We are a consumer brand selling small home gadgets, and we want a low-priced round robot vacuum for people in small flats with hard floors.
A contract maker will build it; we need a design it can tool and ship.

1. Volume is 200,000 a year. Ex-works cost should stay under US$6, without packing.
2. It must vacuum dust and crumbs, reach dust lying against skirting boards, and wipe the floor with a pad that comes off by hand for rinsing.
3. Nothing may reach outside a 210 mm circle, soft parts included. Height is at most 65 mm and mass at most 300 g.
4. It travels at 0.1 m/s or more. When it meets a wall or a chair leg, it must get away and carry on without help.
5. It runs 0.8 hour on a charge, drawing about 1.8 W from a 3.7 V rechargeable supply, which our transport papers already cover.
6. It charges from a USB Type-C cable within 3 hours. The plug's body, 12.35 by 6.5 mm, must pass. It must not drive off while the cable is in.
7. It holds at least 35 ml of dust before suction suffers. Emptying it and cleaning the filter take no tools.
8. One control, on top. A 50 N push on that control, or on the top beside it, must break nothing.
9. Use is indoors and dry, among fine dust and hair, for 250 running hours.
10. The maker moulds plastics and assembles by hand with screwdrivers and small presses. Its machines mould one material at a time.

**Design reasoning**

**What the numbers ask for**

At 3.7 V, 1.8 W is about 0.49 A for everything. Running 0.8 h then takes 0.39 Ah. A 350 mAh cell would last 0.71 h, so I take a 500 mAh 14500 cell.

I plan on 250 g, or 2.45 N. Resistance on hard floor is a few tenths of a newton, so the 50 N push is what loads the structure.

**One motor that steers by being blocked**

The usual way to escape a wall is two driven wheels, bump switches and a controller. That adds a second motor and reducer, sensors and a processor, which US$6 can hardly carry. Instead one motor drives a pair of wheels on a carrier that swivels endlessly under the front.

A vertical shaft comes down through the swivel and turns the axle through a 12:18 bevel pair. Its torque also tries to turn the carrier. While the robot rolls, tyre grip holds the carrier straight. When the body is blocked the tyres start to slide, their grip no longer resists turning, and the shaft swings the carrier until the wheels can roll away. The price is a random path.

The drive axle is 52 mm ahead of centre and two 18 mm idlers are 40 mm behind it. With the mass near the middle, the drive wheels carry 40/92 of 2.45 N, about 1.07 N. At a friction of 0.6 they slip at 0.64 N × 8 mm = 5.1 mN·m.

**Gearing and what reaches the floor**

The 130-size motor gives 0.4 mN·m at 7,000 rpm. Stages of 12:36, 12:36, 12:40 and 12:18 make 45:1, so the axle turns at 156 rpm. On 16 mm wheels that is 0.13 m/s.

The vertical shaft gets 0.4 × 30 = 12 mN·m, or 8.7 after three meshes at 90%. I allow 2 for the brushes. The axle then has 6.7 × 1.5 × 0.9 = 9 mN·m, against the 5.1 at which the tyres slip.

Gears are module 0.5 acetal on steel, greased, without ball bearings; their wear over 250 hours is to be tested. The carrier's spigot has 0.12 mm of play in a 9.4 mm bush, so it leans at most 0.8°. A plain collar carries the weight.

**Reaching the skirting board**

Suction alone does not reach past the body. Two side brushes of 36 mm radius reach 12.5 mm beyond the 160 mm body. They must turn opposite ways, so two equal gear pulleys mesh on top of the gearbox and each drives one brush by a square rubber belt at 2:1, about 117 rpm. Separate brush motors would add cost and current. The 140 and 120 mm belts run on paths of about 156 and 134 mm, so they are stretched some 11%. If hair stops a brush, its belt slips.

**Air, dust and the height of the stack**

The fan could stand behind the dust cavity. At the size limit the body could be 185 mm across, and a 56 mm scroll would still leave about 30 mm for dust. But that means a larger shell and an upright filter that is harder to reach. I put the fan under a hump inside the cavity, with the filter on top, straight under the lid. Motor, scroll, filter and collar then fill the height between the base and the lid, under a 52 mm deck.

The 46 mm impeller runs at 10,000 rpm, a tip speed of 24 m/s. Half of ρu² is about 350 Pa, against the 300 Pa I plan for. At an estimated 0.9 l/s, still to be tested, the 236 mm² mouth draws 3.8 m/s. A narrower chimney lifts the air at 7 to 8 m/s to 19 mm above the cavity's floor. Dust settles below its top: about 1,910 mm² × 19 mm plus 780 mm² of shelf × 9.5 mm makes 44 ml, or some 43 ml after draft.

**A mop that cannot lift the wheels**

A sprung pad would take weight off the driven tyres. The felt pad is stuck under a plate that floats on two barbed legs, 1 mm down and 3.8 mm up, and presses by its own weight alone. It wipes lightly.

**Pieces for 200,000 a year**

Every plastic piece gets its own mould, with walls near 1.5 mm and about 1° of draft. Housings are ABS, gears and carrier acetal, wheels and impeller PP. The exhaust grille opens rearwards and the charging port forwards, so the port goes in a separate front band and each of these two mouldings needs one slide. The machines run one material at a time, so the tyres are separate TPE rings stretched into grooves.

Shafts and the pulley pin are cold-headed from low-carbon steel. Headed collars and blind bores stop each press fit, so a hand press needs no gauge. Turning these steps would cost more.

**Electrics and wiring**

The cell has its protection in its sleeve. The board carries the USB-C socket, the charger, a latching switch under the button, and a resettable fuse for each motor. The port is 13.4 by 7.4 mm. During assembly the cell, board and both motors stand on the base, so the three leads are plugged in the open and pressed into slotted grips. The hump's two screws then draw the fan up under the shell; with them and the six case screws out, the shell comes off without unplugging anything. No lead crosses a moving joint.

The plug itself holds the motors off. The socket has two ground contacts, which a standard plug joins. One is the board's ground; the other leads through 1 kΩ to the gate of the motors' transistor, which the button's switch pulls up through 100 kΩ. With a plug in, live or dead, the gate gets at most 4.2 V × 1/101 = 0.04 V, and the transistor needs some 0.6 V to begin to conduct. With no plug in, 1 MΩ from the gate to ground stops the motors when the switch opens. While it is closed, even a cell at 2.9 V gives the gate 2.9 V × 10/11 = 2.6 V, and the transistor is rated from 2.5 V. This costs three resistors and no extra contact.

**Assembly and service**

1. Idlers snap into the base. The gearbox is built with its carrier and wheels, then screwed over the well.
2. Brush pulleys, belts, cell, fan and board go in from above, and the leads are plugged.
3. The upper shell, with turret and band, closes on six screws from below and two in the hump.
4. Brushes, mop, filter and lid go on last.

The user lifts the lid at a finger notch and pulls the filter collar by two tabs. Each brush comes off with one screw.

**Where 50 N goes**

A push on the deck 21 mm ahead of centre puts 61/92 of it, 33 N, on the drive axle. If one tyre took all 50 N, the 2 mm axle would see 50 × 3.6 = 180 N·mm, about 230 MPa. I assume drawn wire yields at about 300 MPa.

Under the button, the board spans 29.6 mm between supports and bends by about 340 N·mm. Over a 10 mm strip, 1.2 mm thick, that is 142 MPa, and FR4 stands over 300.

**Check against the brief**

- Cost: not costed. The single drive motor, the absence of navigation sensors and processor, and the headed shafts serve it. It must be priced from quotes, drop sensors included, before release.
- Vacuuming, edge reach and wiping: bristles reach 12.5 mm past the body and the pad pulls off by hand. Crumbs over 2 mm are missed. Pick-up is to be tested.
- Size: met, 185 mm circle over the bristles and 55 mm high.
- Mass: 250 to 270 g estimated, to be weighed.
- Speed: 0.13 m/s calculated at 3.7 V. At the cell's 2.9 V cut-off the same load leaves at most 0.13 × 2.9/3.7 = 0.10 m/s, so the gearing has to be checked against the motor's curve, and made faster if it falls short. Escape depends on friction; to be tested.
- Power: met on the motors' rated currents, 0.49 A × 3.7 V = 1.8 W; what the drop sensors draw is still to be added. Run time is 1.0 h on nominal capacity; to be tested. The buyer has yet to confirm that the transport papers cover this 500 mAh cell.
- Charging: the plug passes, even with square corners. A port of 12.8 by 6.8 mm with corners of 2.5 would pass only a body whose corners are rounded by about 2 mm, and board and band have 0.15 mm of play each. So the port is 13.4 by 7.4 mm, with corners of 0.5. A square body passes it even 0.3 mm off centre both ways: its corner lies √(0.275² + 0.35²) = 0.45 mm from the centre of the port's rounding. At 0.25 A, 500 mAh takes 2 h plus the taper; to be tested.
- Staying put on the cable: met with standard plugs, by the 0.04 V at the gate. The charger holds the motors off while charging and when full, but not while it waits for a cell that is too hot or too cold, nor when the cable is dead, as in a power cut. The plug's joined grounds cover both cases. With a poor plug that lacks some of its ground contacts, only the charger may hold them off.
- Dust: there is room for about 43 ml below the chimney's top. Whether suction holds until then, with dust on the filter, is to be tested. Emptying and filter cleaning without tools: met.
- One control: met. 50 N push: to be tested, above all on the switch, the deck and the right brush, onto which a push on the button tips the robot.
- 250 hours: to be tested, chiefly the brushed motors and hair at the unsealed bearings.
- Maker's limits: met for moulding, and for assembly with screwdrivers and presses. The mop pad, the foam and the fan motor's screws also need glue, which the maker has to be asked about, and the motors must come with their leads soldered on. The headed pieces, the cut felt and foam, the board and the tufted brushes have to be bought in.

Known weak spots:

- It cannot sense stairs. It could fall on someone below, so drop sensors under the rim must stop the drive motor at an edge; their number and places have to be worked out, as the robot also backs away from walls, and they add cost and current. The model that follows still lacks these sensors, the change to the inlet lip and the flap over the chimney, and all three must be in before it is released for tooling.
- The inlet's lip is 2 mm above the floor, so higher ridges stop the robot and larger crumbs are pushed ahead. The lip must open higher at the front to let crumbs in; how much has to be tested, since a taller gap slows the air at the floor. Its rear edge stays low to hold them back, so it still catches on ridges, and whether the robot then gets away is to be tested too.
- The inlet has no flap, so dust can fall out if the robot is turned over, as it is to take the mop off. A flap over the chimney has to be added.
- The button lies outside the wheels' support. At the carrier's worst angle, a push of about 2.5 N tips the robot onto its right brush. So the switch is one that needs about 2 N; a harder push still tips the robot, and unless the brush proves to take that, the button must move inward.

design.py (build123d, millimetres) builds the pieces and their assembly, and ends with product, the parts list, where each made piece names the folder of its shop programs. Its other words: bodies: what moves as one, the first standing still; joins: how the copies of a body hold; joints: a tree, each at 0 in the pose drawn; holds_by: the pair that keeps a setting, or hand, or load; lifted: off the floor for this move; flexible: thin and springy; stops: copies that meet at the end of a range; couples: gears, screws, belts and cables; rolls: how it runs on the floor; cables: drawn only; order: each copy with the way it comes from, and how far; show: about six seconds of the product at work; along: threaded on before the wire is fixed; beside: lies by the product; in_place: wound, tied or threaded where it sits; yearly: how many are made in a year; spec: the ratings, loads, sizes and flows of such a product; drives: what moves each axis. Part 1 of 3:

FILE: design.py
"""Miniature round robot vacuum: a swivelling bump-and-go drive, two belt-driven side brushes and a fan under a felt filter.

It travels toward +y. Pieces that stand upright keep the floor as their z = 0, so one list of heights serves them all.
"""
import functools
import math

from build123d import *


# Moulding and fastening
WALL = 1.5
THIN = 1.2  # small mouldings and ducts
RIB = 1.0
DRAFT = 1.0
SLIM_DRAFT = 0.6  # ribs, bosses and bores
SHUT_OFF = 3.0  # round openings, where the mould's halves shut on each other
LEAD = 0.3  # lead-in chamfers
ROOT_FILLET = 0.4
BOSS_D, PILOT_D, CLEAR_D = 5.0, 1.75, 2.5  # for 2.2 tapping screws
SHAFT_D, PRESS_FIT, RUN_FIT = 2.0, 0.08, 0.1  # steel shafts, and the fits of the bores that grip their knurls or run on them
PRESS_D, RUN_D = SHAFT_D - PRESS_FIT, SHAFT_D + RUN_FIT
MOTOR_PRESS_D, KNURL_D, KNURL_L = 1.98, 2.18, 4.0  # the motors' shafts come with a straight knurl
PIN_SEAT_D = 2.04  # round a pin that is shut in
END_PLAY = 0.15
THRUST_PLAY = 0.05  # behind a bevel gear, which is in true mesh when its thrust has seated it
BORE_FLOOR = 0.7  # a blind bore's floor is the stop for the shaft that is pressed in
GATE_NOTCH_W, GATE_NOTCH_DEPTH, GATE_NOTCH_DRAFT = 1.8, 0.55, 10.0  # a pin gate's vestige stays in it, below the thrust face

# Drum
BODY_R, BODY_DRAFT = 80.0, 1.5
Z_BASE, Z_SEAM, Z_RIM, Z_DECK = 7.0, 13.0, 49.5, 52.0
Z_FLOOR, Z_CEILING = Z_BASE + WALL, Z_DECK - WALL
DECK_R, RIM_R, Z_GROOVE, RIM_EDGE = 70.3, 72.2, 50.0, 0.8
FOOT_R, FOOT_EDGE = 79.85, 0.3
GAP_Y, GAP_W, GAP_X = 7.0, 8.0, 71.3  # the gaps behind the front band
BAND_PLAY = 0.15
EAR_D, EAR_HOLE_D = 8.4, 5.7  # the band's ears lie round the front bosses
CASE_SCREWS = [(s * x, y) for x, y in ((45, 49), (68, -5), (29.5, -59.5)) for s in (1, -1)]
Z_TOWERS, TOWER_BORE = [38.0] * 4 + [33.0] * 2, 5.0  # the rear two stand under the hump
RIM_RIBS = [90 + s * a for a in (12, 30, 54, 72, 104, 116, 142, 166) for s in (1, -1)]  # they locate the wall

# Deck
TURRET_Y, TURRET_D, Z_TURRET = 42.0, 32.0, 55.0
RECESS_D, Z_RECESS = 37.0, 51.0
Z_TURRET_FOOT = 47.5
SPRUE_Y, SPRUE_D, SPRUE_RING_D = 21.0, 2.6, 4.4  # the gate's mark behind the turret
BUTTON_AT, BUTTON_HOLE_D, BUTTON_D, BUTTON_DOME = (31.0, 46.5), 16.2, 15.6, 0.9
Z_BUTTON_FLANGE, BUTTON_PLAY, BUTTON_LATCH, BUTTON_TRAVEL = 48.5, 0.3, 1.2, 1.9

# Grille
PANEL_W, PANEL_DEPTH, Z_PANEL, PANEL_CORNER = 48.6, 1.9, 32.7, 3.0
SLOTS, SLOT_PITCH, SLOT_W, Z_SLOT = 7, 5.85, 2.3, (23.0, 47.0)
NOTCH_W, Z_NOTCH, Z_LID_NOTCH = 14.0, 49.0, 50.2  # behind its sill the notch falls to the ledge, which opens 2.2 under the lid's edge

# Dust cavity and lid
LOBE_X, LOBE_R, WAIST_R = 15.0, 41.5, 150.0  # the kidney: two lobes, a hollow front, and the rim behind
Z_LEDGE, Z_LIP, LIP_INSET, BIN_INSET, BIN_FRONT = 48.0, 49.0, 2.1, 3.2, 7.0
Z_BIN, Z_SHELF, SHELF_Y = 13.0, 22.5, -26.0  # the floor steps up over the idlers
LID_PLAY, LID_TOP, LID_SKIRT = 0.25, 1.4, 0.95
PIP_X, PIP_D, PIP_H, Z_PIP = 25.0, 2.2, 0.18, 50.2  # two pips on the skirt take up the lid's play
SEAL_PLAY, SEAL_T = 0.2, 0.9  # the lid's rib inside the lip
LUG_X, LUG_W, Z_LUG, LUG_PLAY = 35.0, 7.0, 44.5, 0.5
# Each lug is 1.5 thick over its barb, in a slot of 1.9. Lug, skirt and lid bend together, 0.3 to 0.4 at the barb
BARB, BARB_W, Z_BARB, BARB_LEAD, BARB_RELEASE = 0.55, 3.4, 45.6, 30.0, 25.0
TONGUE_W, TONGUE_REACH, Z_TONGUE = 28.0, 1.8, (49.0, 50.3)
WINDOW_W, WINDOW_Y = 30.0, 13.8  # the window that the tongue goes into
LID_AT = (13.0, -120.0)

# Hump and filter
FAN_Y, HUMP_R, Z_HUMP = -41.0, 36.0, 44.0
Z_UNDER_HUMP = Z_HUMP - WALL
HUMP_SCREWS, Z_HUMP_SCREW = [(s * 26.7, -32.0) for s in (1, -1)], 42.9
COLLAR_D, COLLAR_BORE, COLLAR_MOUTH, Z_COLLAR = 38.0, 36.2, 34.6, 48.7
TAB_ANGLE, TAB_W, TAB_H = 115.0, 2.2, 1.6
Z_FILTER, FILTER_D, FILTER_T, FILTER_FITTED = 46.4, 36.0, 1.5, 1.15
COLLAR_RIBS, COLLAR_GRIP = 4, 0.15  # the collar springs out of round on ribs of its seat
EYE_D, GUARD_SPOKES, Z_GUARD = 32.8, 8, 43.1

# Fan
Z_SCROLL, SCROLL_R, SCROLL_OFFSET = 29.0, 27.0, (-1.4, 1.0)
OUTLET_W, TONGUE_AT = 39.0, (13.5, -20.0)
IMPELLER_R, DISC_R, SHROUD_R, BLADE_R, BLADES, BLADE_T, BLADE_SWEEP = 23.0, 18.5, 19.3, 12.0, 15, 1.1, 34.0
Z_DISC, Z_SHROUD = 32.8, 41.9
NECK_PLAY, NECK_DIP = 0.5, 0.6  # the inlet's neck dips into the shroud, against air running back to the eye
CAN_D, CAN_L, CAN_BOSS_D, CAN_HOLES, CAN_SHAFT = 24.4, 18.4, 6.2, 17.0, 10.0  # 310-size can motor
PEG_X, PEG_D, PEG_L, PEG_PLAY = 18.0, 2.4, 4.0, 0.15  # the fan stands on two posts of the base until the hump's screws draw it up

# Underside
INLET_Y, INLET_L, INLET_W, Z_INLET = 3.6, 49.0, 7.6, 2.0  # a mouth of 235 mm2: about 4 m/s at 0.9 l/s
Z_INLET_LAP, INLET_PLAY = (Z_FLOOR + 0.1, 11.0), 0.15  # the shell's spigot in the base's socket
CHIMNEY_L, Z_CHIMNEY = 28.0, 32.0  # the air rises at 7 to 8 m/s up the cavity's front wall, and the dust settles below the top
DRIVE_Y, WELL_D, Z_WELL_LIP = 52.0, 37.0, 5.0
BRUSH_X, BRUSH_Y, DISH_D, DISH_TOP_D, Z_DISH = 52.0, 22.0, 41.0, 35.0, 13.0
IDLER_X, IDLER_Y, IDLER_D, IDLER_W, IDLER_PIN, IDLER_BORE = 50.0, -40.0, 18.0, 6.5, 18.0, 2.2
CLIP_T, CLIP_L, CLIP_BARB, Z_CLIP = 1.3, 9.0, 0.7, 8.05
POCKET_L, POCKET_W = 22.0, 10.0
MOP_Y, MOP_SIZE, MOP_CORNER = -31.0, (68.0, 32.0, 2.0), 3.0
Z_MOP = MOP_SIZE[2] + THIN  # top of the floating plate, which presses the pad on the floor by its own weight alone
MOP_DROP, MOP_RISE = 1.0, Z_BASE - Z_MOP
LEG_X, LEG_W, LEG_PLAY, LEG_BARB, LEG_BARB_W, LEG_RAMP, Z_LEG_GUIDE = 26.0, 6.0, 0.2, 0.9, 4.0, 40.0, 12.0

# Gear train, greased
MODULE, PRESSURE_ANGLE, SHIFT, BACKLASH = 0.5, 20.0, 0.3, 0.1
PINION_TEETH, CROWN_TEETH, MIDDLE_TEETH, OUTPUT_TEETH, AXLE_TEETH, PULLEY_TEETH = 12, 36, 36, 40, 18, 26
MIDDLE_Y = -MODULE * (PINION_TEETH + OUTPUT_TEETH) / 2  # from the vertical shaft
CROWN_Y = MIDDLE_Y - MODULE * (PINION_TEETH + MIDDLE_TEETH) / 2
SECOND_PULLEY_X = MODULE * PULLEY_TEETH
HUB_D, AXLE_GEAR_BACK, AXLE_GEAR_WEB, AXLE_GEAR_TOE = 4.4, 4.5, 3.1, 2.6
Z_CROWN, Z_MIDDLE, Z_OUTPUT, GEAR_FACE = 20.5, 24.2, 27.1, 2.5
RATIO = CROWN_TEETH * MIDDLE_TEETH * OUTPUT_TEETH * AXLE_TEETH / PINION_TEETH ** 4

# Gearbox, measured from the vertical shaft
Z_CASE, Z_MOTOR, Z_COVER = 17.0, 25.5, 31.6
CASE_WALL = 1.4
CASE_LEFT, CASE_FRONT, CASE_CORNER = -11.3, 11.3, 6.0
MOTOR_X, MOTOR_W, MOTOR_H, MOTOR_L, MOTOR_BOSS_D, MOTOR_SHAFT = 14.0, 20.1, 15.1, 25.0, 6.15, 6.6  # FA-130 motor, with its shaft ordered to length
COVER_SCREWS = [(-16.4, -30.0), (-16.4, 3.0), (33.0, -9.7)]
MOUNT_SCREWS = [(-17.0, -21.5), (22.0, 10.0), (23.0, -8.5), (-19.0, 15.5)]
GEAR_PIN, Z_GEAR_PIN = 14.0, 17.95
Z_BUSH, SPIGOT_D, SPIGOT_FIT, BUSH_D = 26.4, 4.2, 0.12, 6.5  # 9.4 of bush keep the carrier upright within 0.8 degrees, and its rim clear of the gearbox

# Swivel carrier and wheels
WHEEL_D, TYRE_T, TYRE_W, WHEEL_W, TYRE_STRETCH = 16.0, 2.0, 3.8, 5.4, 0.3
Z_AXLE = WHEEL_D / 2
CARRIER_W, CARRIER_R, Z_CARRIER, Z_CAP = 17.0, 14.5, 16.4, 5.4
CAP_SCREW_Y = 11.0
CAP_SPIGOT_D, CAP_SPIGOT_H, CAP_SPIGOT_FIT = 4.0, 0.8, 0.04  # two spigots set the cap's half of the axle's bearings to the carrier's
WHEEL_X = CARRIER_W / 2 + 0.2
AXLE_L = 2 * (WHEEL_X + WHEEL_W - BORE_FLOOR)
AXLE_HUB_END = CARRIER_W / 2 - CASE_WALL - THRUST_PLAY

# Both shafts are stepped: each hub passes freely over the smaller steps, and is pressed home on a collar or on its bore's floor
TIP_D, SEAT_D, FLANGE_D, FLANGE_T = 1.6, 2.4, 3.2, 0.9
Z_SHAFT_TIP = Z_AXLE + AXLE_GEAR_TOE + BORE_FLOOR
Z_OUTPUT_HUB = (Z_BUSH + END_PLAY, Z_COVER - CASE_WALL - END_PLAY - 2 * THRUST_PLAY)

# Brushes and belts
BRUSH_R, TUFTS, TUFT_ANGLES = 36.0, 3, (126.0, 70.0)  # left, right
TUFT_D, TUFT_DEPTH, TUFT_SLOPE, TUFT_FAN = 2.8, 4.5, 21.0, 20.0  # unbent, the tips would lie 0.7 to 2.9 below the floor
BRISTLE_ROWS, BRISTLE_D = 5, 0.33
BRUSH_HUB_D, Z_BRUSH, Z_TUFT = 26.0, (3.5, 11.0), 6.7
SPINDLE_D, SPINDLE_HEX, Z_SPINDLE = 5.6, 4.4, 6.7
Z_BELT, BELT, SMALL_GROOVE_D, LARGE_GROOVE_D, GROOVE_DEPTH = 35.5, 1.2, 6.3, 13.8, 1.3
Z_PULLEY_TEETH, Z_PULLEY = 31.8, (34.0, 37.0)
PULLEY_BACKING = 0.4  # from a brush pulley to the post that backs it while its screw is driven
PULLEY_PIN_D, PULLEY_PIN_L, PULLEY_PIN_HEAD = 1.75, 10.5, (3.4, 0.7)

# Cell
CELL_X, CELL_Y, Z_CELL, CELL_D, CELL_L = -30.5, 38.5, 22.4, 14.5, 52.0  # 14500 cell with its protection circuit, in their sleeve
CRADLE_SPAN, CELL_PLAY = 28.0, 0.6
CLAMP_SPAN, CLAMP_W, FOAM_SIZE, FOAM_CORNER, FOAM_FITTED = 23.0, 8.0, (8.0, 7.0, 2.0), 0.5, 1.4
Z_CLAMP = Z_CELL + CELL_D / 2 + FOAM_FITTED
Z_CLAMP_FOOT = 24.0

# Board, in its own frame: the robot's, turned by BOARD_TURN
BOARD_TURN, BOARD_T, Z_BOARD = -20.0, 1.2, 39.8
BOARD_OUTLINE = [(-13.0, 27.0), (18.5, 27.0), (18.5, 71.5), (8.0, 76.4), (-8.0, 76.4), (-13.0, 74.0)]
BOARD_HOLES, BOARD_REST = [(13.0, 65.0), (-7.0, 40.0)], (15.5, 35.5)  # on a tower of the base, and on two posts of the gearbox cover
USB_AT, USB_SIZE, USB_OPENING = (0.0, 73.8), (8.94, 6.8, 3.26), (13.4, 7.4)  # USB Type-C receptacle; the opening passes its plug's body, with square corners and 0.3 off centre
LAMP_AT, LAMP_HOLE_D = (-9.0, 73.0), 1.6
SWITCH_W, SWITCH_H, PLUNGER_W, PLUNGER_TOP, PLUNGER_GRIP = 5.8, 5.5, 2.0, 9.8, 2.2  # 5.8 mm latching push switch; its leads are clipped to 1.2 under the board, clear of the right belt
SOCKET_Y, SOCKET_X, SOCKET_L, SOCKET_H, PLUG_PITCH = 27.0, {"cell": -7.5, "drive": 2.0, "fan": 10.0}, 7.6, 4.8, 2.0  # JST PH, side entry
WIRE_D, GRIP_W, GRIP_GAP, GRIP_DEPTH = 1.1, 4.4, 1.0, 3.8
GRIPS = {"cell": (-11.0, 11.8, 0, 21.5), "drive": (31.5, 12.2, 0, 21.5), "fan": (29.0, 1.0, 90, 11.2), "fan motor": (15.0, -17.0, 30, 11.2)}  # x, y, direction, top

UP = (Align.CENTER, Align.CENTER, Align.MIN)


def tan(degrees):
    return math.tan(math.radians(degrees))


def polar(r, degrees):
    return r * math.cos(math.radians(degrees)), r * math.sin(math.radians(degrees))


def turned_by(point, degrees):
    return polar(math.hypot(*point), math.degrees(math.atan2(point[1], point[0])) + degrees)


def wall_r(z):
    """The drum's outside radius at a height."""
    return BODY_R - (z - Z_SEAM) * tan(BODY_DRAFT)


BRUSHES = [(-BRUSH_X, BRUSH_Y), (BRUSH_X, BRUSH_Y)]
SWITCH_AT = turned_by(BUTTON_AT, -BOARD_TURN)
BOARD_SCREWS = [turned_by(p, BOARD_TURN) for p in BOARD_HOLES]


# Features that many pieces share

def disc(d, at=(0, 0)):
    with BuildSketch() as s, Locations(at):
        Circle(d / 2)
    return s.sketch


def rect(x0, x1, y0, y1, corner=0):
    with BuildSketch() as s, Locations(((x0 + x1) / 2, (y0 + y1) / 2)):
        Rectangle(abs(x1 - x0), abs(y1 - y0))
        if corner:
            fillet(s.vertices(), corner)
    return s.sketch


def slot(length, width, at=(0, 0), angle=0):
    with BuildSketch() as s, Locations(at):
        SlotOverall(length, width, rotation=angle)
    return s.sketch


def outline(points):
    area = sum(a[0] * b[1] - b[0] * a[1] for a, b in zip(points, [*points[1:], points[0]]))
    with BuildSketch() as s:
        Polygon(*(points if area > 0 else points[::-1]), align=None)
    return s.sketch


def prism(sketch, z0, z1, draft=0.0, mode=Mode.ADD):
    """Extrudes a sketch from z0 to z1; with draft it narrows toward z1."""
    solids = extrude(sketch, abs(z1 - z0), dir=(0, 0, 1), taper=draft, mode=Mode.PRIVATE)
    return add((solids if z1 > z0 else solids.mirror(Plane.XY)).moved(Pos(0, 0, z0)), mode=mode)


def turn(profile, places=((0, 0),), mode=Mode.ADD):
    """Revolves a profile of (radius, height) about an upright axis at each place."""
    solid = revolve(Plane.XZ * outline(profile), Axis.Z, mode=Mode.PRIVATE)
    return add([solid.moved(Pos(*p)) for p in places], mode=mode)


def post(d, z0, z1, places=((0, 0),), draft=0.0, mode=Mode.ADD):
    """Round posts or pockets, d across at their tip z1 and wider by the draft at z0."""
    return turn([(0, z0), (d / 2 + abs(z1 - z0) * tan(draft), z0), (d / 2, z1), (0, z1)], places, mode)


def bore(d, z0, z1, places=((0, 0),), lead=LEAD, draft=0.0):
    """Holes from their mouth at z0, which has a lead-in, to z1."""
    way = math.copysign(1, z1 - z0)
    return turn([(0, z0), (d / 2 + lead, z0), (d / 2, z0 + way * lead), (d / 2 - abs(z1 - z0) * tan(draft), z1), (0, z1)], places, Mode.SUBTRACT)


def pilot(z0, z1, places=((0, 0),)):
    """Cored holes for tapping screws."""
    return bore(PILOT_D, z0, z1, places, draft=SLIM_DRAFT)


def gate_notch(z, way):
    """A notch across the +x side of a hub's end at z, sunk up (1) or down (-1)."""
    return prism(rect(0, HUB_D, -GATE_NOTCH_W / 2, GATE_NOTCH_W / 2), z, z + way * GATE_NOTCH_DEPTH, GATE_NOTCH_DRAFT, Mode.SUBTRACT)


def along_x(sketch, x0, x1, mode=Mode.ADD):
    """Extrudes a sketch of (y, z) from x0 to x1."""
    return extrude(Plane.YZ.offset(x0) * sketch, x1 - x0, dir=(1, 0, 0), mode=mode)


def along_y(sketch, y0, y1, mode=Mode.ADD):
    """Extrudes a sketch of (x, z) from y0 to y1."""
    return extrude(Plane.XZ.offset(-y0) * sketch, y1 - y0, dir=(0, 1, 0), mode=mode)


# Upper shell and front band

def drum():
    """The outside of shell and band together."""
    with BuildPart() as p:
        turn([(0, Z_SEAM), (BODY_R, Z_SEAM), (wall_r(Z_RIM), Z_RIM), (RIM_R - 0.1, Z_DECK), (RIM_R - 0.15, Z_GROOVE),
              (DECK_R + 0.05, Z_GROOVE), (DECK_R, Z_DECK - LEAD), (DECK_R - LEAD, Z_DECK), (0, Z_DECK)])
        fillet(p.edges().filter_by(GeomType.CIRCLE).filter_by_position(Axis.Z, Z_RIM - 0.01, Z_RIM + 0.01), RIM_EDGE)
    return p.part


def side_gaps(grow=0.0):
    """The two gaps, narrowing downward."""
    above = Z_DECK + 1 - Z_RIM
    half = GAP_W / 2 + above * tan(BODY_DRAFT) + grow
    with BuildPart() as p:
        for s in (1, -1):
            prism(rect(s * (GAP_X - 0.1 - grow), s * (BODY_R + 6), GAP_Y - half, GAP_Y + half), Z_DECK + 1, Z_SEAM - 2, BODY_DRAFT)
    return p.part


def ahead(shift, top, reach=120.0):
    """All that lies in front of the band's end faces, up to a height."""
    face = lambda z: GAP_Y + GAP_W / 2 + shift + (z - Z_RIM) * tan(BODY_DRAFT)
    with BuildPart() as p:
        along_x(outline([(face(0), 0), (reach, 0), (reach, top), (face(top), top)]), -reach, reach)
    return p.part


def grille_panel(grow=0.0):
    """The recess that the slots run through."""
    with BuildPart() as p:
        along_y(rect(-PANEL_W / 2 - grow, PANEL_W / 2 + grow, Z_PANEL - grow, Z_DECK + 10, PANEL_CORNER + grow), -BODY_R - 5, -BODY_R + 15)
        post(2 * (wall_r(Z_DECK + 12) - PANEL_DEPTH - grow), Z_SEAM, Z_DECK + 12, draft=BODY_DRAFT, mode=Mode.SUBTRACT)
    return p.part


@functools.cache
def drum_room():
    """The inside of shell and band, one wall in from the outside."""
    under = Z_GROOVE - WALL
    with BuildPart() as p:
        turn([(0, Z_SEAM - 2), (wall_r(Z_SEAM - 2) - WALL, Z_SEAM - 2), (wall_r(under) - WALL, under - 0.1), (RIM_R + WALL + 0.1, under + 1.3),
              (RIM_R + WALL, under), (DECK_R - WALL, under), (DECK_R - WALL - 0.05, Z_CEILING), (0, Z_CEILING)])
        add(side_gaps(WALL), mode=Mode.SUBTRACT)
    return p.part


def kidney(inset, front=None):
    """The lid's outline, drawn in by inset, and cut off straight at front."""
    lobe_y = -math.sqrt((RIM_R - LOBE_R) ** 2 - LOBE_X ** 2)
    waist_y = lobe_y + math.sqrt((WAIST_R + LOBE_R) ** 2 - LOBE_X ** 2)
    rear, lobe = (RIM_R - inset) / (RIM_R - LOBE_R), (LOBE_R - inset) / (WAIST_R + LOBE_R)
    back, fore = (LOBE_X * rear, lobe_y * rear), (LOBE_X * (1 - lobe), lobe_y + (waist_y - lobe_y) * lobe)
    with BuildSketch() as s:
        with BuildLine():
            ThreePointArc((-back[0], back[1]), (0, inset - RIM_R), back)
            ThreePointArc(back, (LOBE_X + LOBE_R - inset, lobe_y), fore)
            ThreePointArc(fore, (0, waist_y - WAIST_R - inset), (-fore[0], fore[1]))
            ThreePointArc((-fore[0], fore[1]), (inset - LOBE_X - LOBE_R, lobe_y), (-back[0], back[1]))
        make_face()
        if front is not None:
            add(rect(-BODY_R, BODY_R, front, BODY_R), mode=Mode.SUBTRACT)
    return s.sketch


def dust_bin(grow, top):
    """The dust cavity round its hump and over its shelves; grown by a wall, it is the same from underneath."""
    foot = Z_BIN - 3
    hump_r = HUMP_R - grow + (Z_HUMP - grow - foot) * tan(DRAFT)
    with BuildPart() as p:
        prism(kidney(BIN_INSET - grow, BIN_FRONT + grow), top, Z_BIN - grow, DRAFT)
        prism(slot(4 * hump_r, 2 * hump_r, (0, FAN_Y - hump_r), 90), foot, Z_HUMP - grow, DRAFT, Mode.SUBTRACT)
        prism(rect(-BODY_R, BODY_R, -BODY_R, SHELF_Y - grow), foot, Z_SHELF - grow, DRAFT, Mode.SUBTRACT)
    return p.part


@functools.cache
def shell_room():
    """The room under the upper shell, before bosses go in."""
    with BuildPart() as ledge:
        prism(kidney(-WALL), Z_CEILING + 1, Z_LEDGE - WALL, DRAFT)
        prism(rect(-WINDOW_W / 2, WINDOW_W / 2, WINDOW_Y, BODY_R), Z_LEDGE - WALL, Z_CEILING + 1, mode=Mode.SUBTRACT)
        prism(rect(-NOTCH_W / 2 - WALL, NOTCH_W / 2 + WALL, -BODY_R, -RIM_R), Z_LEDGE - 0.8, Z_DECK)
    with BuildPart() as p:
        add(drum_room())
        add([grille_panel(WALL), ledge.part, dust_bin(WALL, Z_LEDGE - 1)], mode=Mode.SUBTRACT)
        post(RECESS_D + 2 * WALL, Z_DECK, Z_RECESS - WALL, [(0, TURRET_Y)], DRAFT, Mode.SUBTRACT)
    return p.part


def open_front(top):
    """Where the band stands in for the shell's wall and rim, up to a height."""
    with BuildPart() as p:
        add(ahead(-BAND_PLAY, top))
        post(2 * DECK_R + 0.2, Z_GROOVE, Z_DECK + 2, mode=Mode.SUBTRACT)
        post(2 * (DECK_R - WALL - 0.3), 0, Z_GROOVE, mode=Mode.SUBTRACT)
    return p.part


def lug_places(width):
    return [rect(s * (LUG_X - width / 2), s * (LUG_X + width / 2), -BODY_R, SHELF_Y) for s in (1, -1)]


def lug_slots():
    """They pass through the ledge and run on down the cavity's wall, so that each lug has room to bend inward."""
    foot, top = Z_LUG - 0.6, Z_LEDGE + 0.5
    with BuildPart() as p:
        for place in lug_places(LUG_W + 2 * LUG_PLAY + 0.1):
            prism(place, top, foot, DRAFT)
        prism(kidney(0), Z_DECK + 1, foot, DRAFT, Mode.INTERSECT)
        prism(kidney(LIP_INSET - 0.1), foot, top, SLIM_DRAFT, Mode.SUBTRACT)
    return p.part


def finger_notch():
    sill = wall_r(Z_NOTCH) - PANEL_DEPTH - RIB
    with BuildPart() as p:
        along_x(outline([(1.2 - RIM_R, Z_LEDGE), (-RIM_R, Z_LEDGE), (-sill, Z_NOTCH), (-BODY_R, Z_NOTCH), (-BODY_R, Z_DECK + 1), (1.2 - RIM_R, Z_DECK + 1)]), -NOTCH_W, NOTCH_W)
        prism(rect(-NOTCH_W / 2, NOTCH_W / 2, -BODY_R - 1, 0), Z_DECK + 1, Z_LEDGE - 1, DRAFT, Mode.INTERSECT)
    return p.part


def inlet(length, inset):
    return slot(length - 2 * inset, INLET_W - 2 * inset, (0, INLET_Y))


def chimney():
    """It stands on the floor of the dust cavity, with the cavity's front wall for its own."""
    with BuildPart() as p:
        prism(rect(-CHIMNEY_L / 2, CHIMNEY_L / 2, INLET_Y - INLET_W / 2, BIN_FRONT + INLET_W, INLET_W / 2), Z_BIN - WALL, Z_CHIMNEY, SLIM_DRAFT)
    return p.part


def chimney_bore():
    with BuildPart() as p:
        prism(inlet(CHIMNEY_L, THIN), Z_INLET_LAP[0], Z_CHIMNEY, SLIM_DRAFT)
    return p.part


@functools.cache
def make_upper_shell():
    with BuildPart() as lip:
        prism(kidney(LIP_INSET, BIN_FRONT + BIN_INSET - LIP_INSET), Z_LEDGE - 0.5, Z_LIP)
    with BuildPart() as mouth:
        prism(kidney(0), Z_DECK + 1, Z_LEDGE, DRAFT)
        add(lip.part, mode=Mode.SUBTRACT)
    with BuildPart() as cavity:
        add(dust_bin(0, Z_LIP + 0.5))
        add(chimney(), mode=Mode.SUBTRACT)
    fan = [(0, FAN_Y)]
    with BuildPart() as p:
        # drum, gaps and grille panel, with the front left open for the band
        add(drum())
        add([side_gaps(), grille_panel()], mode=Mode.SUBTRACT)
        add(dust_bin(WALL, Z_LEDGE - 1))
        add(shell_room(), mode=Mode.SUBTRACT)
        add(open_front(Z_DECK + 1), mode=Mode.SUBTRACT)
        # bosses for the case screws, and posts that back the brush pulleys
        post(BOSS_D, Z_CEILING + 0.5, Z_TOWERS[0], CASE_SCREWS[:4], SLIM_DRAFT)
        post(BOSS_D, Z_HUMP - 0.5, Z_TOWERS[-1], CASE_SCREWS[4:], SLIM_DRAFT)
        post(BOSS_D, Z_CEILING + 0.5, Z_PULLEY[1] + PULLEY_BACKING, BRUSHES, SLIM_DRAFT)
        pilot(Z_TOWERS[0], Z_GROOVE, CASE_SCREWS[:4])
        pilot(Z_TOWERS[-1], Z_UNDER_HUMP + 0.3, CASE_SCREWS[4:])
        post(BOSS_D - 2 * RIB - 0.2, Z_PULLEY[1], Z_CEILING, BRUSHES, SLIM_DRAFT, Mode.SUBTRACT)
        # mouth, lip and dust cavity
        add(mouth.part, mode=Mode.SUBTRACT)
        add(cavity.part, mode=Mode.SUBTRACT)
        add([lug_slots(), finger_notch()], mode=Mode.SUBTRACT)
        # the chimney's spigot under the floor, and its bore
        prism(inlet(CHIMNEY_L, 0), Z_BIN - WALL, Z_INLET_LAP[0], SLIM_DRAFT)
        add(chimney_bore(), mode=Mode.SUBTRACT)
        # filter seat with its finger guard
        seat = COLLAR_BORE / 2 - COLLAR_GRIP
        post(2 * seat - 0.1, Z_HUMP, Z_FILTER, fan, DRAFT)
        ribs = [(x, y + FAN_Y) for x, y in (polar(COLLAR_BORE / 2 + COLLAR_GRIP - 0.8, TAB_ANGLE + (k + 0.5) * 360 / COLLAR_RIBS) for k in range(COLLAR_RIBS))]
        turn([(0, Z_HUMP), (0.8, Z_HUMP), (0.77, Z_FILTER - 0.8), (0.35, Z_FILTER - 0.1), (0, Z_FILTER - 0.1)], ribs)
        post(EYE_D, Z_UNDER_HUMP, Z_GUARD, fan, DRAFT, Mode.SUBTRACT)
        with BuildSketch() as windows, Locations(*fan):
            Circle(EYE_D / 2)
            Circle(EYE_D / 4 + THIN / 2, mode=Mode.SUBTRACT)
            Circle(EYE_D / 4 - THIN / 2)
            Circle(BOSS_D / 2, mode=Mode.SUBTRACT)
            for k in range(GUARD_SPOKES // 2):
                Rectangle(EYE_D + 2, THIN, rotation=k * 360 / GUARD_SPOKES, mode=Mode.SUBTRACT)
        prism(windows.sketch, Z_FILTER, Z_GUARD, SLIM_DRAFT, Mode.SUBTRACT)
        neck, dip = SHROUD_R - NECK_PLAY, Z_SHROUD - NECK_DIP
        turn([(neck - RIB - 0.05, Z_UNDER_HUMP), (neck + 0.02, Z_UNDER_HUMP), (neck, dip), (neck - RIB, dip)], fan)
        # seats of the two screws in the hump; their cones centre the fan
        post(BOSS_D, Z_UNDER_HUMP, Z_HUMP_SCREW - THIN, HUMP_SCREWS, 26)
        post(3.6, Z_HUMP + 0.1, Z_HUMP_SCREW, HUMP_SCREWS, DRAFT, Mode.SUBTRACT)
        post(2.0, Z_HUMP, Z_HUMP_SCREW - THIN, HUMP_SCREWS, mode=Mode.SUBTRACT)
        # pocket for the lid's tongue, open below
        half, front = WINDOW_W / 2, kidney(0).bounding_box().max.Y
        with BuildPart():
            prism(rect(-half - THIN, half + THIN, front + 0.5, front + TONGUE_REACH + 1 + THIN), Z_CEILING + 0.1, Z_LEDGE - 2.5, SLIM_DRAFT)
            prism(rect(-half, half, front - 1, front + TONGUE_REACH + 1), Z_LEDGE - 3, Z_CEILING + 0.1, SLIM_DRAFT, Mode.SUBTRACT)
        # turret's recess and socket
        turret = [(0, TURRET_Y)]
        post(RECESS_D, Z_DECK + 0.1, Z_RECESS, turret, DRAFT, Mode.SUBTRACT)
        post(BOSS_D + 0.3 + 2 * THIN, Z_RECESS - 1, Z_TURRET_FOOT - THIN, turret, DRAFT)
        post(BOSS_D + 0.2, Z_RECESS, Z_TURRET_FOOT, turret, DRAFT, Mode.SUBTRACT)
        post(CLEAR_D, Z_TURRET_FOOT, Z_TURRET_FOOT - THIN, turret, mode=Mode.SUBTRACT)
        turn([(SPRUE_D / 2, Z_DECK), (SPRUE_D / 2 + 0.2, Z_DECK - LEAD), (SPRUE_RING_D / 2 - 0.2, Z_DECK - LEAD), (SPRUE_RING_D / 2, Z_DECK)], [(0, SPRUE_Y)], Mode.SUBTRACT)
        # button's guide
        post(BUTTON_HOLE_D + 2 * THIN, Z_CEILING + 0.1, Z_BUTTON_FLANGE, [BUTTON_AT], DRAFT)
        post(BUTTON_HOLE_D - 0.1, Z_DECK, Z_BUTTON_FLANGE, [BUTTON_AT], SLIM_DRAFT, Mode.SUBTRACT)
        post(BUTTON_HOLE_D - 0.2, Z_BUTTON_FLANGE, Z_BUTTON_FLANGE + 2 * LEAD, [BUTTON_AT], 35, Mode.SUBTRACT)
        # exhaust slots
        with BuildSketch(Plane.XZ.offset(wall_r(Z_SLOT[1]) - PANEL_DEPTH - WALL - 3)) as slots:
            with Locations((0, sum(Z_SLOT) / 2)), GridLocations(SLOT_PITCH, 0, SLOTS, 1):
                Rectangle(SLOT_W, Z_SLOT[1] - Z_SLOT[0])
        with BuildPart(mode=Mode.SUBTRACT):
            extrude(slots.sketch, 10)
            post(2 * (RIM_R + WALL + 0.3), Z_SEAM, Z_DECK, mode=Mode.SUBTRACT)
    return p.part


@functools.cache
def band_room():
    """The inside of the front band: behind its two end walls and under its flange."""
    with BuildPart() as p:
        add(drum_room())
        prism(disc(2 * RIM_R), Z_GROOVE - WALL, Z_DECK, mode=Mode.SUBTRACT)
    return p.part


@functools.cache
def make_front_band():
    """In the board's frame, so that the charging port faces +y."""
    with BuildPart() as band:
        add(drum())
        add(ahead(0, Z_DECK + 1), mode=Mode.INTERSECT)
        add(band_room(), mode=Mode.SUBTRACT)
        post(2 * DECK_R + 1, Z_GROOVE, Z_DECK + 1, mode=Mode.SUBTRACT)
        # the flange that the deck's edge rests on, with an ear for each front boss
        with BuildSketch(Plane.XY.offset(Z_GROOVE - WALL - 1)):
            Circle(DECK_R - WALL - 0.3)
            with Locations(*CASE_SCREWS[:2]):
                Circle(EAR_D / 2, mode=Mode.SUBTRACT)
                Circle(EAR_HOLE_D / 2)
        extrude(amount=WALL + 2, mode=Mode.SUBTRACT)
    with BuildPart() as p:
        add(band.part.rotate(Axis.Z, -BOARD_TURN))
        # charging port and the lamp's window
        with BuildSketch(Plane.XZ.offset(-BODY_R)):
            with Locations((USB_AT[0], Z_BOARD + USB_SIZE[2] / 2)):
                RectangleRounded(*USB_OPENING, 0.5)
            with Locations((LAMP_AT[0], Z_BOARD + LAMP_HOLE_D / 2)):
                Circle(LAMP_HOLE_D / 2)
        extrude(amount=BODY_R - USB_AT[1], mode=Mode.SUBTRACT)
    return p.part


def make_turret():
    under = Z_TURRET - THIN
    with BuildPart() as p:
        r = TURRET_D / 2
        turn([(0, Z_TURRET), (r - 0.2, Z_TURRET), (r, Z_TURRET - 0.2), (r + 0.1, Z_RECESS), (r - THIN + 0.1, Z_RECESS), (r - THIN, under), (0, under)])
        post(BOSS_D, under, Z_TURRET_FOOT, draft=SLIM_DRAFT)
        fillet(p.edges().filter_by(GeomType.CIRCLE).filter_by_position(Axis.Z, under - 0.01, under + 0.01), ROOT_FILLET)
        pilot(Z_TURRET_FOOT, under)
    return p.part


def make_button():
    r, edge, flange = BUTTON_D / 2, Z_DECK - 0.3, Z_BUTTON_FLANGE - BUTTON_PLAY
    foot = flange - THIN
    with BuildPart() as p:
        with BuildSketch(Plane.XZ):
            with BuildLine():
                TangentArc((0, edge + BUTTON_DOME), (r, edge), tangent=(1, 0))
                Polyline((r, edge), (r + 0.05, flange), (r + THIN, flange), (r + THIN, foot), (r - THIN + 0.1, foot), (r - THIN, edge - RIB))
                TangentArc((0, edge + BUTTON_DOME - THIN), (r - THIN, edge - RIB), tangent=(1, 0))
                Line((0, edge + BUTTON_DOME - THIN), (0, edge + BUTTON_DOME))
            make_face()
        revolve(axis=Axis.Z)
        # square socket with four crush ribs for the switch's plunger
        top = Z_BOARD + PLUNGER_TOP
        post(HUB_D, edge, top - PLUNGER_GRIP, draft=DRAFT)
        half = PLUNGER_W / 2 + 0.1
        prism(rect(-half, half, -half, half), top - PLUNGER_GRIP, top, mode=Mode.SUBTRACT)
        turn([(0, top), (0.3, top), (0.28, top - PLUNGER_GRIP + 0.4), (0.05, top - PLUNGER_GRIP), (0, top - PLUNGER_GRIP)], [polar(half + 0.1, a) for a in range(0, 360, 90)])
        post(1.4, top, edge + BUTTON_DOME - THIN, draft=DRAFT, mode=Mode.SUBTRACT)
    return p.part


def lid_blank():
    with BuildPart() as p:
        prism(kidney(LID_PLAY - 0.05), Z_LUG, Z_DECK, SLIM_DRAFT)
    return p.part


def lid_tongue():
    front = kidney(LID_PLAY).bounding_box().max.Y
    return rect(-TONGUE_W / 2, TONGUE_W / 2, front - 3, front + TONGUE_REACH - 0.5, 1)


def lid_notch():
    """The finger notch in the lid's skirt."""
    with BuildPart() as p:
        along_y(rect(-NOTCH_W / 2, NOTCH_W / 2, Z_LUG, Z_LID_NOTCH, 0.5), -BODY_R, SHELF_Y)
    return p.part


def lid_room():
    with BuildPart() as p:
        prism(kidney(LID_PLAY + LID_SKIRT), Z_LUG - 1, Z_DECK - LID_TOP, SLIM_DRAFT)
        fillet(p.edges().group_by(Axis.Z)[-1], ROOT_FILLET)
        prism(kidney(LID_PLAY + LID_SKIRT - LEAD), Z_LUG, Z_LUG + 2 * LEAD, 30)  # lead-in at the lugs' feet
    return p.part


def make_dust_lid():
    with BuildPart() as keep:  # below the ledge the skirt is left only as two lugs
        prism(rect(-BODY_R, BODY_R, -BODY_R, BODY_R), Z_LEDGE, Z_DECK + 1)
        for s in (1, -1):
            along_y(rect(s * (LUG_X - LUG_W / 2), s * (LUG_X + LUG_W / 2), Z_LUG, Z_DECK, 1.5), -BODY_R, SHELF_Y)
    with BuildPart() as barbs:  # their ramps bear under the ledge and hold the skirt down on it
        prism(kidney(LID_PLAY - BARB), Z_BARB, Z_BARB + 1.4, BARB_RELEASE)
        prism(kidney(LID_PLAY - BARB), Z_BARB, Z_LUG, BARB_LEAD)
        prism(Sketch() + lug_places(BARB_W), Z_LUG, Z_LEDGE, mode=Mode.INTERSECT)
    with BuildPart() as feet:
        prism(rect(-BODY_R, BODY_R, -BODY_R, BODY_R), Z_LUG, Z_BARB - 0.5)
        prism(kidney(LID_PLAY - BARB), Z_BARB, Z_LUG, BARB_LEAD, Mode.SUBTRACT)
    ball = (PIP_D ** 2 / 4 + PIP_H ** 2) / (2 * PIP_H)
    with BuildPart() as pips:
        with Locations(*[(*polar(RIM_R - LID_PLAY + PIP_H - ball, s * math.degrees(math.asin(PIP_X / RIM_R)) - 90), Z_PIP) for s in (1, -1)]):
            Sphere(ball)
        prism(kidney(LID_PLAY + LID_SKIRT / 2), Z_LUG, Z_DECK + ball, mode=Mode.SUBTRACT)
        prism(rect(-BODY_R, BODY_R, -BODY_R, SHELF_Y), Z_PIP - PIP_D / 2 - 0.2, Z_PIP + PIP_D / 2 + 0.2, mode=Mode.INTERSECT)
    with BuildPart() as p:
        add(lid_blank())
        fillet(p.edges().group_by(Axis.Z)[-1], 0.5)
        add(keep.part, mode=Mode.INTERSECT)
        add([barbs.part, pips.part])
        add(feet.part, mode=Mode.SUBTRACT)
        prism(lid_tongue(), *Z_TONGUE)
        add([lid_room(), lid_notch()], mode=Mode.SUBTRACT)
        # a rib that plugs the dust cavity all round, behind the notch too
        with BuildPart():
            prism(kidney(BIN_INSET + SEAL_PLAY, BIN_FRONT - SEAL_PLAY), Z_DECK - LID_TOP, Z_LEDGE, SLIM_DRAFT)
            prism(kidney(BIN_INSET + SEAL_PLAY + SEAL_T, BIN_FRONT - SEAL_PLAY - SEAL_T), Z_LEDGE, Z_DECK - LID_TOP, SLIM_DRAFT, Mode.SUBTRACT)
    return p.part


def make_filter_collar():
    lip = Z_FILTER + FILTER_FITTED
    with BuildPart() as p:
        turn([(COLLAR_BORE / 2 + 0.15, Z_HUMP), (COLLAR_D / 2 + 0.1, Z_HUMP), (COLLAR_D / 2, Z_COLLAR), (COLLAR_MOUTH / 2, Z_COLLAR), (COLLAR_MOUTH / 2 + 0.02, lip),
              (COLLAR_BORE / 2 - (lip - Z_HUMP) * tan(DRAFT), lip), (COLLAR_BORE / 2, Z_HUMP + LEAD)])
        for s in (1, -1):
            prism(rect(s * (COLLAR_MOUTH / 2 + 0.1), s * (COLLAR_D / 2 - 0.1), -TAB_W / 2, TAB_W / 2, LEAD), Z_COLLAR, Z_COLLAR + TAB_H)
    return p.part


def make_filter():
    with BuildPart() as p:
        Cylinder(FILTER_D / 2, FILTER_T, align=UP)
    return p.part


# Base

def base_room():
    with BuildPart() as p:
        turn([(0, Z_FLOOR), (FOOT_R - WALL - 0.6, Z_FLOOR), (FOOT_R - WALL, Z_FLOOR + 0.6), (BODY_R - WALL, Z_SEAM), (0, Z_SEAM)])
        add(base_notches(WALL), mode=Mode.SUBTRACT)
    return p.part


def base_notches(grow):
    """The side gaps run on through the base."""
    drop = (Z_RIM - Z_SEAM) * tan(BODY_DRAFT)
    half = GAP_W / 2 - drop + 0.1 + grow
    with BuildPart() as p:
        for s in (1, -1):
            prism(rect(s * (GAP_X + drop - 0.1 - grow), s * (BODY_R + 5), GAP_Y - half, GAP_Y + half), Z_BASE - 1, Z_SEAM + 1, DRAFT)
    return p.part


IDLERS = [(-IDLER_X, IDLER_Y), (IDLER_X, IDLER_Y)]


def idler_pocket(grow):
    """An arch over the wheel, with drafted sides."""
    half = POCKET_L / 2 + grow
    with BuildPart() as p:
        along_x(disc(2 * half - 1.2, (0, IDLER_D / 2)), -POCKET_W, POCKET_W)
        along_x(outline([(-half, Z_BASE), (half, Z_BASE), (half - 0.7, IDLER_D / 2 + 1), (0.7 - half, IDLER_D / 2 + 1)]), -POCKET_W, POCKET_W)
        prism(rect(-POCKET_W / 2 - grow, POCKET_W / 2 + grow, -half - 2, half + 2), Z_BASE, Z_SHELF, DRAFT, Mode.INTERSECT)
    return p.part


def leg_guide(side, grow):
    """The slot for a leg of the mop plate, with room for it to spring inward."""
    grow += (Z_LEG_GUIDE - Z_BASE) * tan(SLIM_DRAFT)
    half = LEG_W / 2 + LEG_PLAY / 2 + grow
    return rect(side * (LEG_X - RIB - LEG_BARB - grow), side * (LEG_X + LEG_PLAY + grow), MOP_Y - half, MOP_Y + half)


@functools.cache
def base_humps():
    """All that rises inside the base and is hollow from below: well, brush dishes, idler pockets, mop guides and towers."""
    with BuildPart() as p:
        post(WELL_D + 2 * THIN, Z_BASE, Z_CASE, [(0, DRIVE_Y)], DRAFT)
        turn([(0, Z_BASE), (DISH_D / 2 + WALL, Z_BASE), (DISH_TOP_D / 2 + 0.8, Z_DISH + CASE_WALL), (0, Z_DISH + CASE_WALL)], BRUSHES)
        add([idler_pocket(THIN).moved(Pos(*at)) for at in IDLERS])
        post(BOSS_D + 0.4, Z_BASE, Z_BOARD - BOARD_T, BOARD_SCREWS[:1], SLIM_DRAFT)
        for s in (1, -1):
            prism(leg_guide(s, RIB), Z_BASE, Z_LEG_GUIDE, SLIM_DRAFT)
        for at, top in zip(CASE_SCREWS, Z_TOWERS):
            post(TOWER_BORE + 2 * THIN, Z_BASE, top, [at], SLIM_DRAFT)
    return p.part


def pin_clip():
    """What is cut from the floor at one end of an idler's pin: a slot, and a slit behind the springy arm that catches the pin."""
    x0, x1, half = POCKET_W / 2 + THIN, IDLER_PIN / 2 + 0.2, IDLER_BORE / 2
    tip = x0 + RIB
    root = tip + CLIP_L
    with BuildPart() as p:
        prism(outline([(x0, -half), (x1, -half), (x1, 0), (root, 0), (root, half), (tip, half), (tip, half + CLIP_T), (root, half + CLIP_T),
                       (root, 2 * half + CLIP_T), (x0, 2 * half + CLIP_T)]), Z_BASE, Z_FLOOR)
        along_x(outline([(half, Z_BASE), (half, Z_CLIP), (half - CLIP_BARB, Z_CLIP), (half - CLIP_BARB, Z_CLIP - 0.2)]), tip, x1, Mode.SUBTRACT)
        along_x(slot(8, SHAFT_D + 0.04, (0, IDLER_D / 2 + SHAFT_D / 2 + 0.02 - 4), 90), POCKET_W / 2 - 1, x0 + 0.2)
    return p.part


def at_pin_ends(shape):
    """A shape and its mirror image at each idler."""
    return [end.moved(Pos(*at)) for at in IDLERS for end in (shape, shape.mirror(Plane.YZ))]


def lead_grip(top):
    """A fin with a slot that pinches the cores of a lead, which runs along x."""
    half, bottom = GRIP_GAP / 2, max(top - GRIP_DEPTH, Z_FLOOR)
    side = [(half - 0.03, bottom), (half, top - LEAD), (half + LEAD, top)]
    with BuildPart() as p:
        prism(rect(-THIN / 2, THIN / 2, -GRIP_W / 2, GRIP_W / 2), Z_FLOOR, top, SLIM_DRAFT)
        along_x(outline([*side, *[(-y, z) for y, z in side[::-1]]]), -THIN, THIN, Mode.SUBTRACT)
    return p.part


CLAMP_SCREWS = [(CELL_X + s * CLAMP_SPAN / 2, CELL_Y) for s in (1, -1)]
FAN_POSTS = [(s * PEG_X, FAN_Y) for s in (1, -1)]

@functools.cache
def make_base():
    mounts = [(x, y + DRIVE_Y) for x, y in MOUNT_SCREWS]
    with BuildPart() as pin_stop:
        prism(rect(IDLER_PIN / 2 + 0.2, IDLER_PIN / 2 + 0.2 + THIN, -2.4, 0), Z_FLOOR, Z_FLOOR + 2)
    with BuildPart() as rim_rib:
        r = BODY_R - WALL - 0.15
        along_y(outline([(r - 3.5, Z_FLOOR), (r + 0.4, Z_FLOOR), (r + 0.4, Z_SEAM), (r, Z_SEAM), (r - 0.1, Z_SEAM + 2), (r - 0.6, Z_SEAM + 2.8), (r - 1.8, Z_SEAM + 2.8)]), -RIB, RIB)
        prism(rect(r - 6, r + 3, -0.3 * WALL, 0.3 * WALL), Z_FLOOR, Z_SEAM + 3, SLIM_DRAFT, Mode.INTERSECT)
    with BuildPart() as cradle:
        for s in (1, -1):  # two saddles, each tied to its end stop by two keels
            y, stop = CELL_Y + s * CRADLE_SPAN / 2, CELL_Y + s * (CELL_L / 2 + CELL_PLAY + 0.6)
            prism(rect(CELL_X - CELL_D / 2, CELL_X + CELL_D / 2, y - 0.6, y + 0.6), Z_FLOOR, Z_CELL - 3.5, SLIM_DRAFT)
            for x in (CELL_X - 2.8, CELL_X + 2.8):
                prism(rect(x - 0.45, x + 0.45, y, stop), Z_FLOOR, Z_CELL - CELL_D / 2 + 0.3, SLIM_DRAFT)
        along_y(disc(CELL_D, (CELL_X, Z_CELL)), CELL_Y - CELL_L, CELL_Y + CELL_L, Mode.SUBTRACT)
        for s in (1, -1):
            y = CELL_Y + s * (CELL_L / 2 + CELL_PLAY + 0.6)
            prism(rect(CELL_X - 3.5, CELL_X + 3.5, y - 0.6, y + 0.6), Z_FLOOR, Z_CELL - 2.5, SLIM_DRAFT)
    with BuildPart() as p:
        turn([(0, Z_BASE), (FOOT_R - FOOT_EDGE, Z_BASE), (FOOT_R, Z_BASE + FOOT_EDGE), (BODY_R, Z_SEAM - LEAD), (BODY_R - LEAD, Z_SEAM), (0, Z_SEAM)])
        add([base_room(), base_notches(0)], mode=Mode.SUBTRACT)
        add(base_humps())
        post(WELL_D + 2 * THIN + 0.3, Z_BASE, Z_WELL_LIP, [(0, DRIVE_Y)], DRAFT)
        prism(inlet(INLET_L, -0.1), Z_BASE, Z_INLET, SLIM_DRAFT)
        with BuildPart():  # socket for the chimney's spigot
            rim = Z_INLET_LAP[1]
            prism(inlet(CHIMNEY_L, -INLET_PLAY - THIN), Z_FLOOR, rim, SLIM_DRAFT)
            prism(inlet(CHIMNEY_L, -INLET_PLAY), rim, Z_FLOOR, SLIM_DRAFT, Mode.SUBTRACT)
            prism(inlet(CHIMNEY_L, -INLET_PLAY - LEAD), rim, rim - 2 * LEAD, 30, Mode.SUBTRACT)
        add([rim_rib.part.rotate(Axis.Z, a) for a in RIM_RIBS])
        for s in (1, -1):  # stops in front of the band's end walls
            y = GAP_Y + GAP_W / 2 - (Z_RIM - Z_SEAM) * tan(BODY_DRAFT) + WALL + 0.15
            prism(rect(s * (GAP_X + 1), s * (GAP_X + 4.5), y, y + THIN), Z_FLOOR, Z_SEAM + 2.5, SLIM_DRAFT)
        add(cradle.part)
        add([lead_grip(top).moved(Pos(x, y) * Rot(0, 0, angle)) for x, y, angle, top in GRIPS.values()])
        post(BOSS_D, Z_FLOOR, Z_SCROLL - PEG_PLAY, FAN_POSTS, SLIM_DRAFT)
        post(BOSS_D, Z_FLOOR, Z_CASE, mounts, SLIM_DRAFT)
        post(BOSS_D, Z_FLOOR, Z_CLAMP_FOOT, CLAMP_SCREWS, SLIM_DRAFT)
        post(SPINDLE_D + 0.6 + 2 * THIN, Z_DISH, Z_PULLEY[0] - END_PLAY, BRUSHES, SLIM_DRAFT)
        add(at_pin_ends(pin_stop.part))  # end stops of the idlers' pins
        # hollows from below
        post(WELL_D - 0.3, Z_WELL_LIP, Z_CASE, [(0, DRIVE_Y)], DRAFT, Mode.SUBTRACT)
        turn([(0, Z_BASE), (DISH_D / 2, Z_BASE), (DISH_TOP_D / 2, Z_DISH), (0, Z_DISH)], BRUSHES, Mode.SUBTRACT)
        add([idler_pocket(0).moved(Pos(*at)) for at in IDLERS], mode=Mode.SUBTRACT)
        add(at_pin_ends(pin_clip()), mode=Mode.SUBTRACT)
        prism(inlet(INLET_L, THIN), Z_INLET, Z_BASE, SLIM_DRAFT, Mode.SUBTRACT)
        prism(inlet(CHIMNEY_L, THIN), Z_INLET, Z_FLOOR, SLIM_DRAFT, Mode.SUBTRACT)
        post(BOSS_D + 0.4 - 2 * RIB, Z_BASE, Z_COVER - WALL, BOARD_SCREWS[:1], SLIM_DRAFT, Mode.SUBTRACT)
        for s in (1, -1):
            prism(leg_guide(s, 0), Z_BASE, Z_LEG_GUIDE, SLIM_DRAFT, Mode.SUBTRACT)
        for at, top in zip(CASE_SCREWS, Z_TOWERS):
            seat, r = top - WALL, TOWER_BORE / 2
            turn([(0, Z_BASE), (r + (seat - Z_BASE) * tan(SLIM_DRAFT), Z_BASE), (r, seat), (CLEAR_D / 2, seat), (CLEAR_D / 2, top), (0, top)], [at], Mode.SUBTRACT)
        # bores from above
        post(SPINDLE_D + 0.25, Z_PULLEY[0], Z_DISH, BRUSHES, SLIM_DRAFT, Mode.SUBTRACT)
        pilot(Z_CASE, Z_FLOOR, mounts)
        pilot(Z_BOARD - BOARD_T, Z_COVER, BOARD_SCREWS[:1])
        bore(PEG_D + 2 * PEG_PLAY, Z_SCROLL - PEG_PLAY, Z_FLOOR, FAN_POSTS, draft=SLIM_DRAFT)
        pilot(Z_CLAMP_FOOT, Z_FLOOR, CLAMP_SCREWS[:1])
        pilot(Z_CLAMP_FOOT, Z_DISH + WALL, CLAMP_SCREWS[1:])
    return p.part


def make_idler():
    r, half, hub = IDLER_D / 2, IDLER_W / 2, POCKET_W / 2 - 0.4
    with BuildPart() as p:
        with BuildSketch(Plane.XZ):
            with BuildLine():
                ThreePointArc((r - 0.8, -half), (r, 0), (r - 0.8, half))
                side = [(r - 2.1, half), (r - 2.2, WALL / 2), (HUB_D / 2 + 0.1, WALL / 2), (HUB_D / 2, hub), (IDLER_BORE / 2, hub)]
                Polyline((r - 0.8, half), *side, *[(x, -z) for x, z in side[::-1]], (r - 0.8, -half))
            make_face()
        revolve(axis=Axis.Z)
        gate_notch(hub, -1)
    return p.part


def mop_outline():
    return rect(-MOP_SIZE[0] / 2, MOP_SIZE[0] / 2, -MOP_SIZE[1] / 2, MOP_SIZE[1] / 2, MOP_CORNER)


def make_mop_pad():
    with BuildPart() as p:
        prism(mop_outline(), 0, MOP_SIZE[2])
    return p.part


LEG_WINDOW_X = LEG_X + LEG_BARB_W
Z_LEG_RAMP = Z_LEG_GUIDE + MOP_DROP - LEG_PLAY / tan(LEG_RAMP)
Z_LEG_BARB = Z_LEG_RAMP + LEG_BARB / tan(LEG_RAMP)


def barb_window(x0, z0, z1, mode=Mode.ADD):
    """The room under the right barb, from x0 outward; it narrows upward to the barb's width."""
    half = LEG_BARB_W / 2 + (Z_LEG_BARB - z0) * tan(SHUT_OFF)
    return prism(rect(x0, LEG_WINDOW_X, -half, half), z0, z1, SHUT_OFF, mode)


def make_mop_plate():
    """It hangs loosely in the base on two barbed legs, and pulls off by hand to be rinsed or to take a new pad."""
    top = Z_LEG_BARB + 2
    face = lambda z: LEG_X + (z - Z_LEG_RAMP) * tan(SLIM_DRAFT)
    with BuildPart() as barb:
        along_y(outline([(LEG_X - 0.5, Z_LEG_RAMP), (LEG_X, Z_LEG_RAMP), (LEG_X + LEG_BARB, Z_LEG_BARB), (LEG_X - 0.2, top), (LEG_X - 0.5, top)]), -LEG_W, LEG_W)
        barb_window(LEG_X - RIB, Z_LEG_RAMP, top, Mode.INTERSECT)
    with BuildPart() as window:
        barb_window(face(Z_MOP) - THIN * tan(SHUT_OFF), MOP_SIZE[2], Z_MOP)
    with BuildPart() as leg:
        along_y(outline([(face(Z_MOP) - RIB, Z_MOP), (face(Z_MOP), Z_MOP), (LEG_X, Z_LEG_RAMP), (LEG_X - 0.2, top), (face(top) - RIB, top)]), -LEG_W, LEG_W)
        prism(rect(0, 2 * LEG_X, -LEG_W / 2, LEG_W / 2), Z_MOP, top, SLIM_DRAFT, Mode.INTERSECT)
        add(barb.part)
    with BuildPart() as p:
        prism(mop_outline(), MOP_SIZE[2], Z_MOP)
        add([window.part, window.part.mirror(Plane.YZ)], mode=Mode.SUBTRACT)  # a window under each barb
        add([leg.part, leg.part.mirror(Plane.YZ)])
    return p.part


def make_cell_clamp():
    half, foot = CELL_D / 2 + 0.3, CLAMP_SPAN / 2
    with BuildPart() as p:
        side = [(half, Z_CLAMP_FOOT), (foot + 3, Z_CLAMP_FOOT), (foot + 3, Z_CLAMP_FOOT + WALL), (half + THIN + 0.1, Z_CLAMP_FOOT + WALL),
                (half + THIN - 0.1, Z_CLAMP + WALL - 1), (half + THIN - 1.1, Z_CLAMP + WALL)]
        inner = [(half - 0.7, Z_CLAMP), (half - 0.2, Z_CLAMP - 0.5)]
        along_y(outline([*inner, *side, *[(-x, z) for x, z in (inner + side)[::-1]]]), -CLAMP_W, CLAMP_W)
        prism(rect(-foot - 2.9, foot + 2.9, -CLAMP_W / 2, CLAMP_W / 2, 2.5), Z_CLAMP_FOOT, Z_CLAMP + WALL, DRAFT, Mode.INTERSECT)
        post(CLEAR_D, Z_CLAMP_FOOT, Z_CLAMP_FOOT + WALL, [(foot, 0), (-foot, 0)], mode=Mode.SUBTRACT)
    return p.part


def make_foam_pad():
    with BuildPart() as p:
        prism(rect(-FOAM_SIZE[0] / 2, FOAM_SIZE[0] / 2, -FOAM_SIZE[1] / 2, FOAM_SIZE[1] / 2, FOAM_CORNER), 0, FOAM_SIZE[2])
    return p.part


# Gears

def half_tooth(teeth, shift, r):
    """Half the angle, in degrees, that an involute tooth spans at radius r."""
    pitch_r, pressure = MODULE * teeth / 2, math.radians(PRESSURE_ANGLE)
    involute = lambda a: math.tan(a) - a
    thick = MODULE * (math.pi / 2 + 2 * shift * math.tan(pressure)) - BACKLASH / 2
    return math.degrees(thick / 2 / pitch_r + involute(pressure) - involute(math.acos(min(1, pitch_r * math.cos(pressure) / r))))


def tip_r(teeth, shift):
    return MODULE * (teeth / 2 + 0.95 + shift)


def flank_radii(teeth, shift, past=0.0):
    """Root, start of the involute, its middle and the tip."""
    root, tip = MODULE * (teeth / 2 - 1.25 + shift), tip_r(teeth, shift) + past
    start = max(root + 0.1, MODULE * teeth / 2 * math.cos(math.radians(PRESSURE_ANGLE)))
    return root, start, (start + tip) / 2, tip


def spur(teeth, shift):
    """A spur gear's outline, with a tooth on +x."""
    radii = flank_radii(teeth, shift)
    point = lambda k, side, i: polar(radii[i], k * 360 / teeth + side * half_tooth(teeth, shift, radii[i]))
    with BuildLine() as tooth:
        Line(point(0, -1, 0), point(0, -1, 1))
        ThreePointArc(*[point(0, -1, i) for i in (1, 2, 3)])
        Line(point(0, -1, 3), point(0, 1, 3))
        ThreePointArc(*[point(0, 1, i) for i in (3, 2, 1)])
        Polyline(point(0, 1, 1), point(0, 1, 0), point(1, -1, 0))
    with BuildSketch() as s:
        make_face([edge.rotate(Axis.Z, k * 360 / teeth) for k in range(teeth) for edge in tooth.edges()])
    return s.sketch
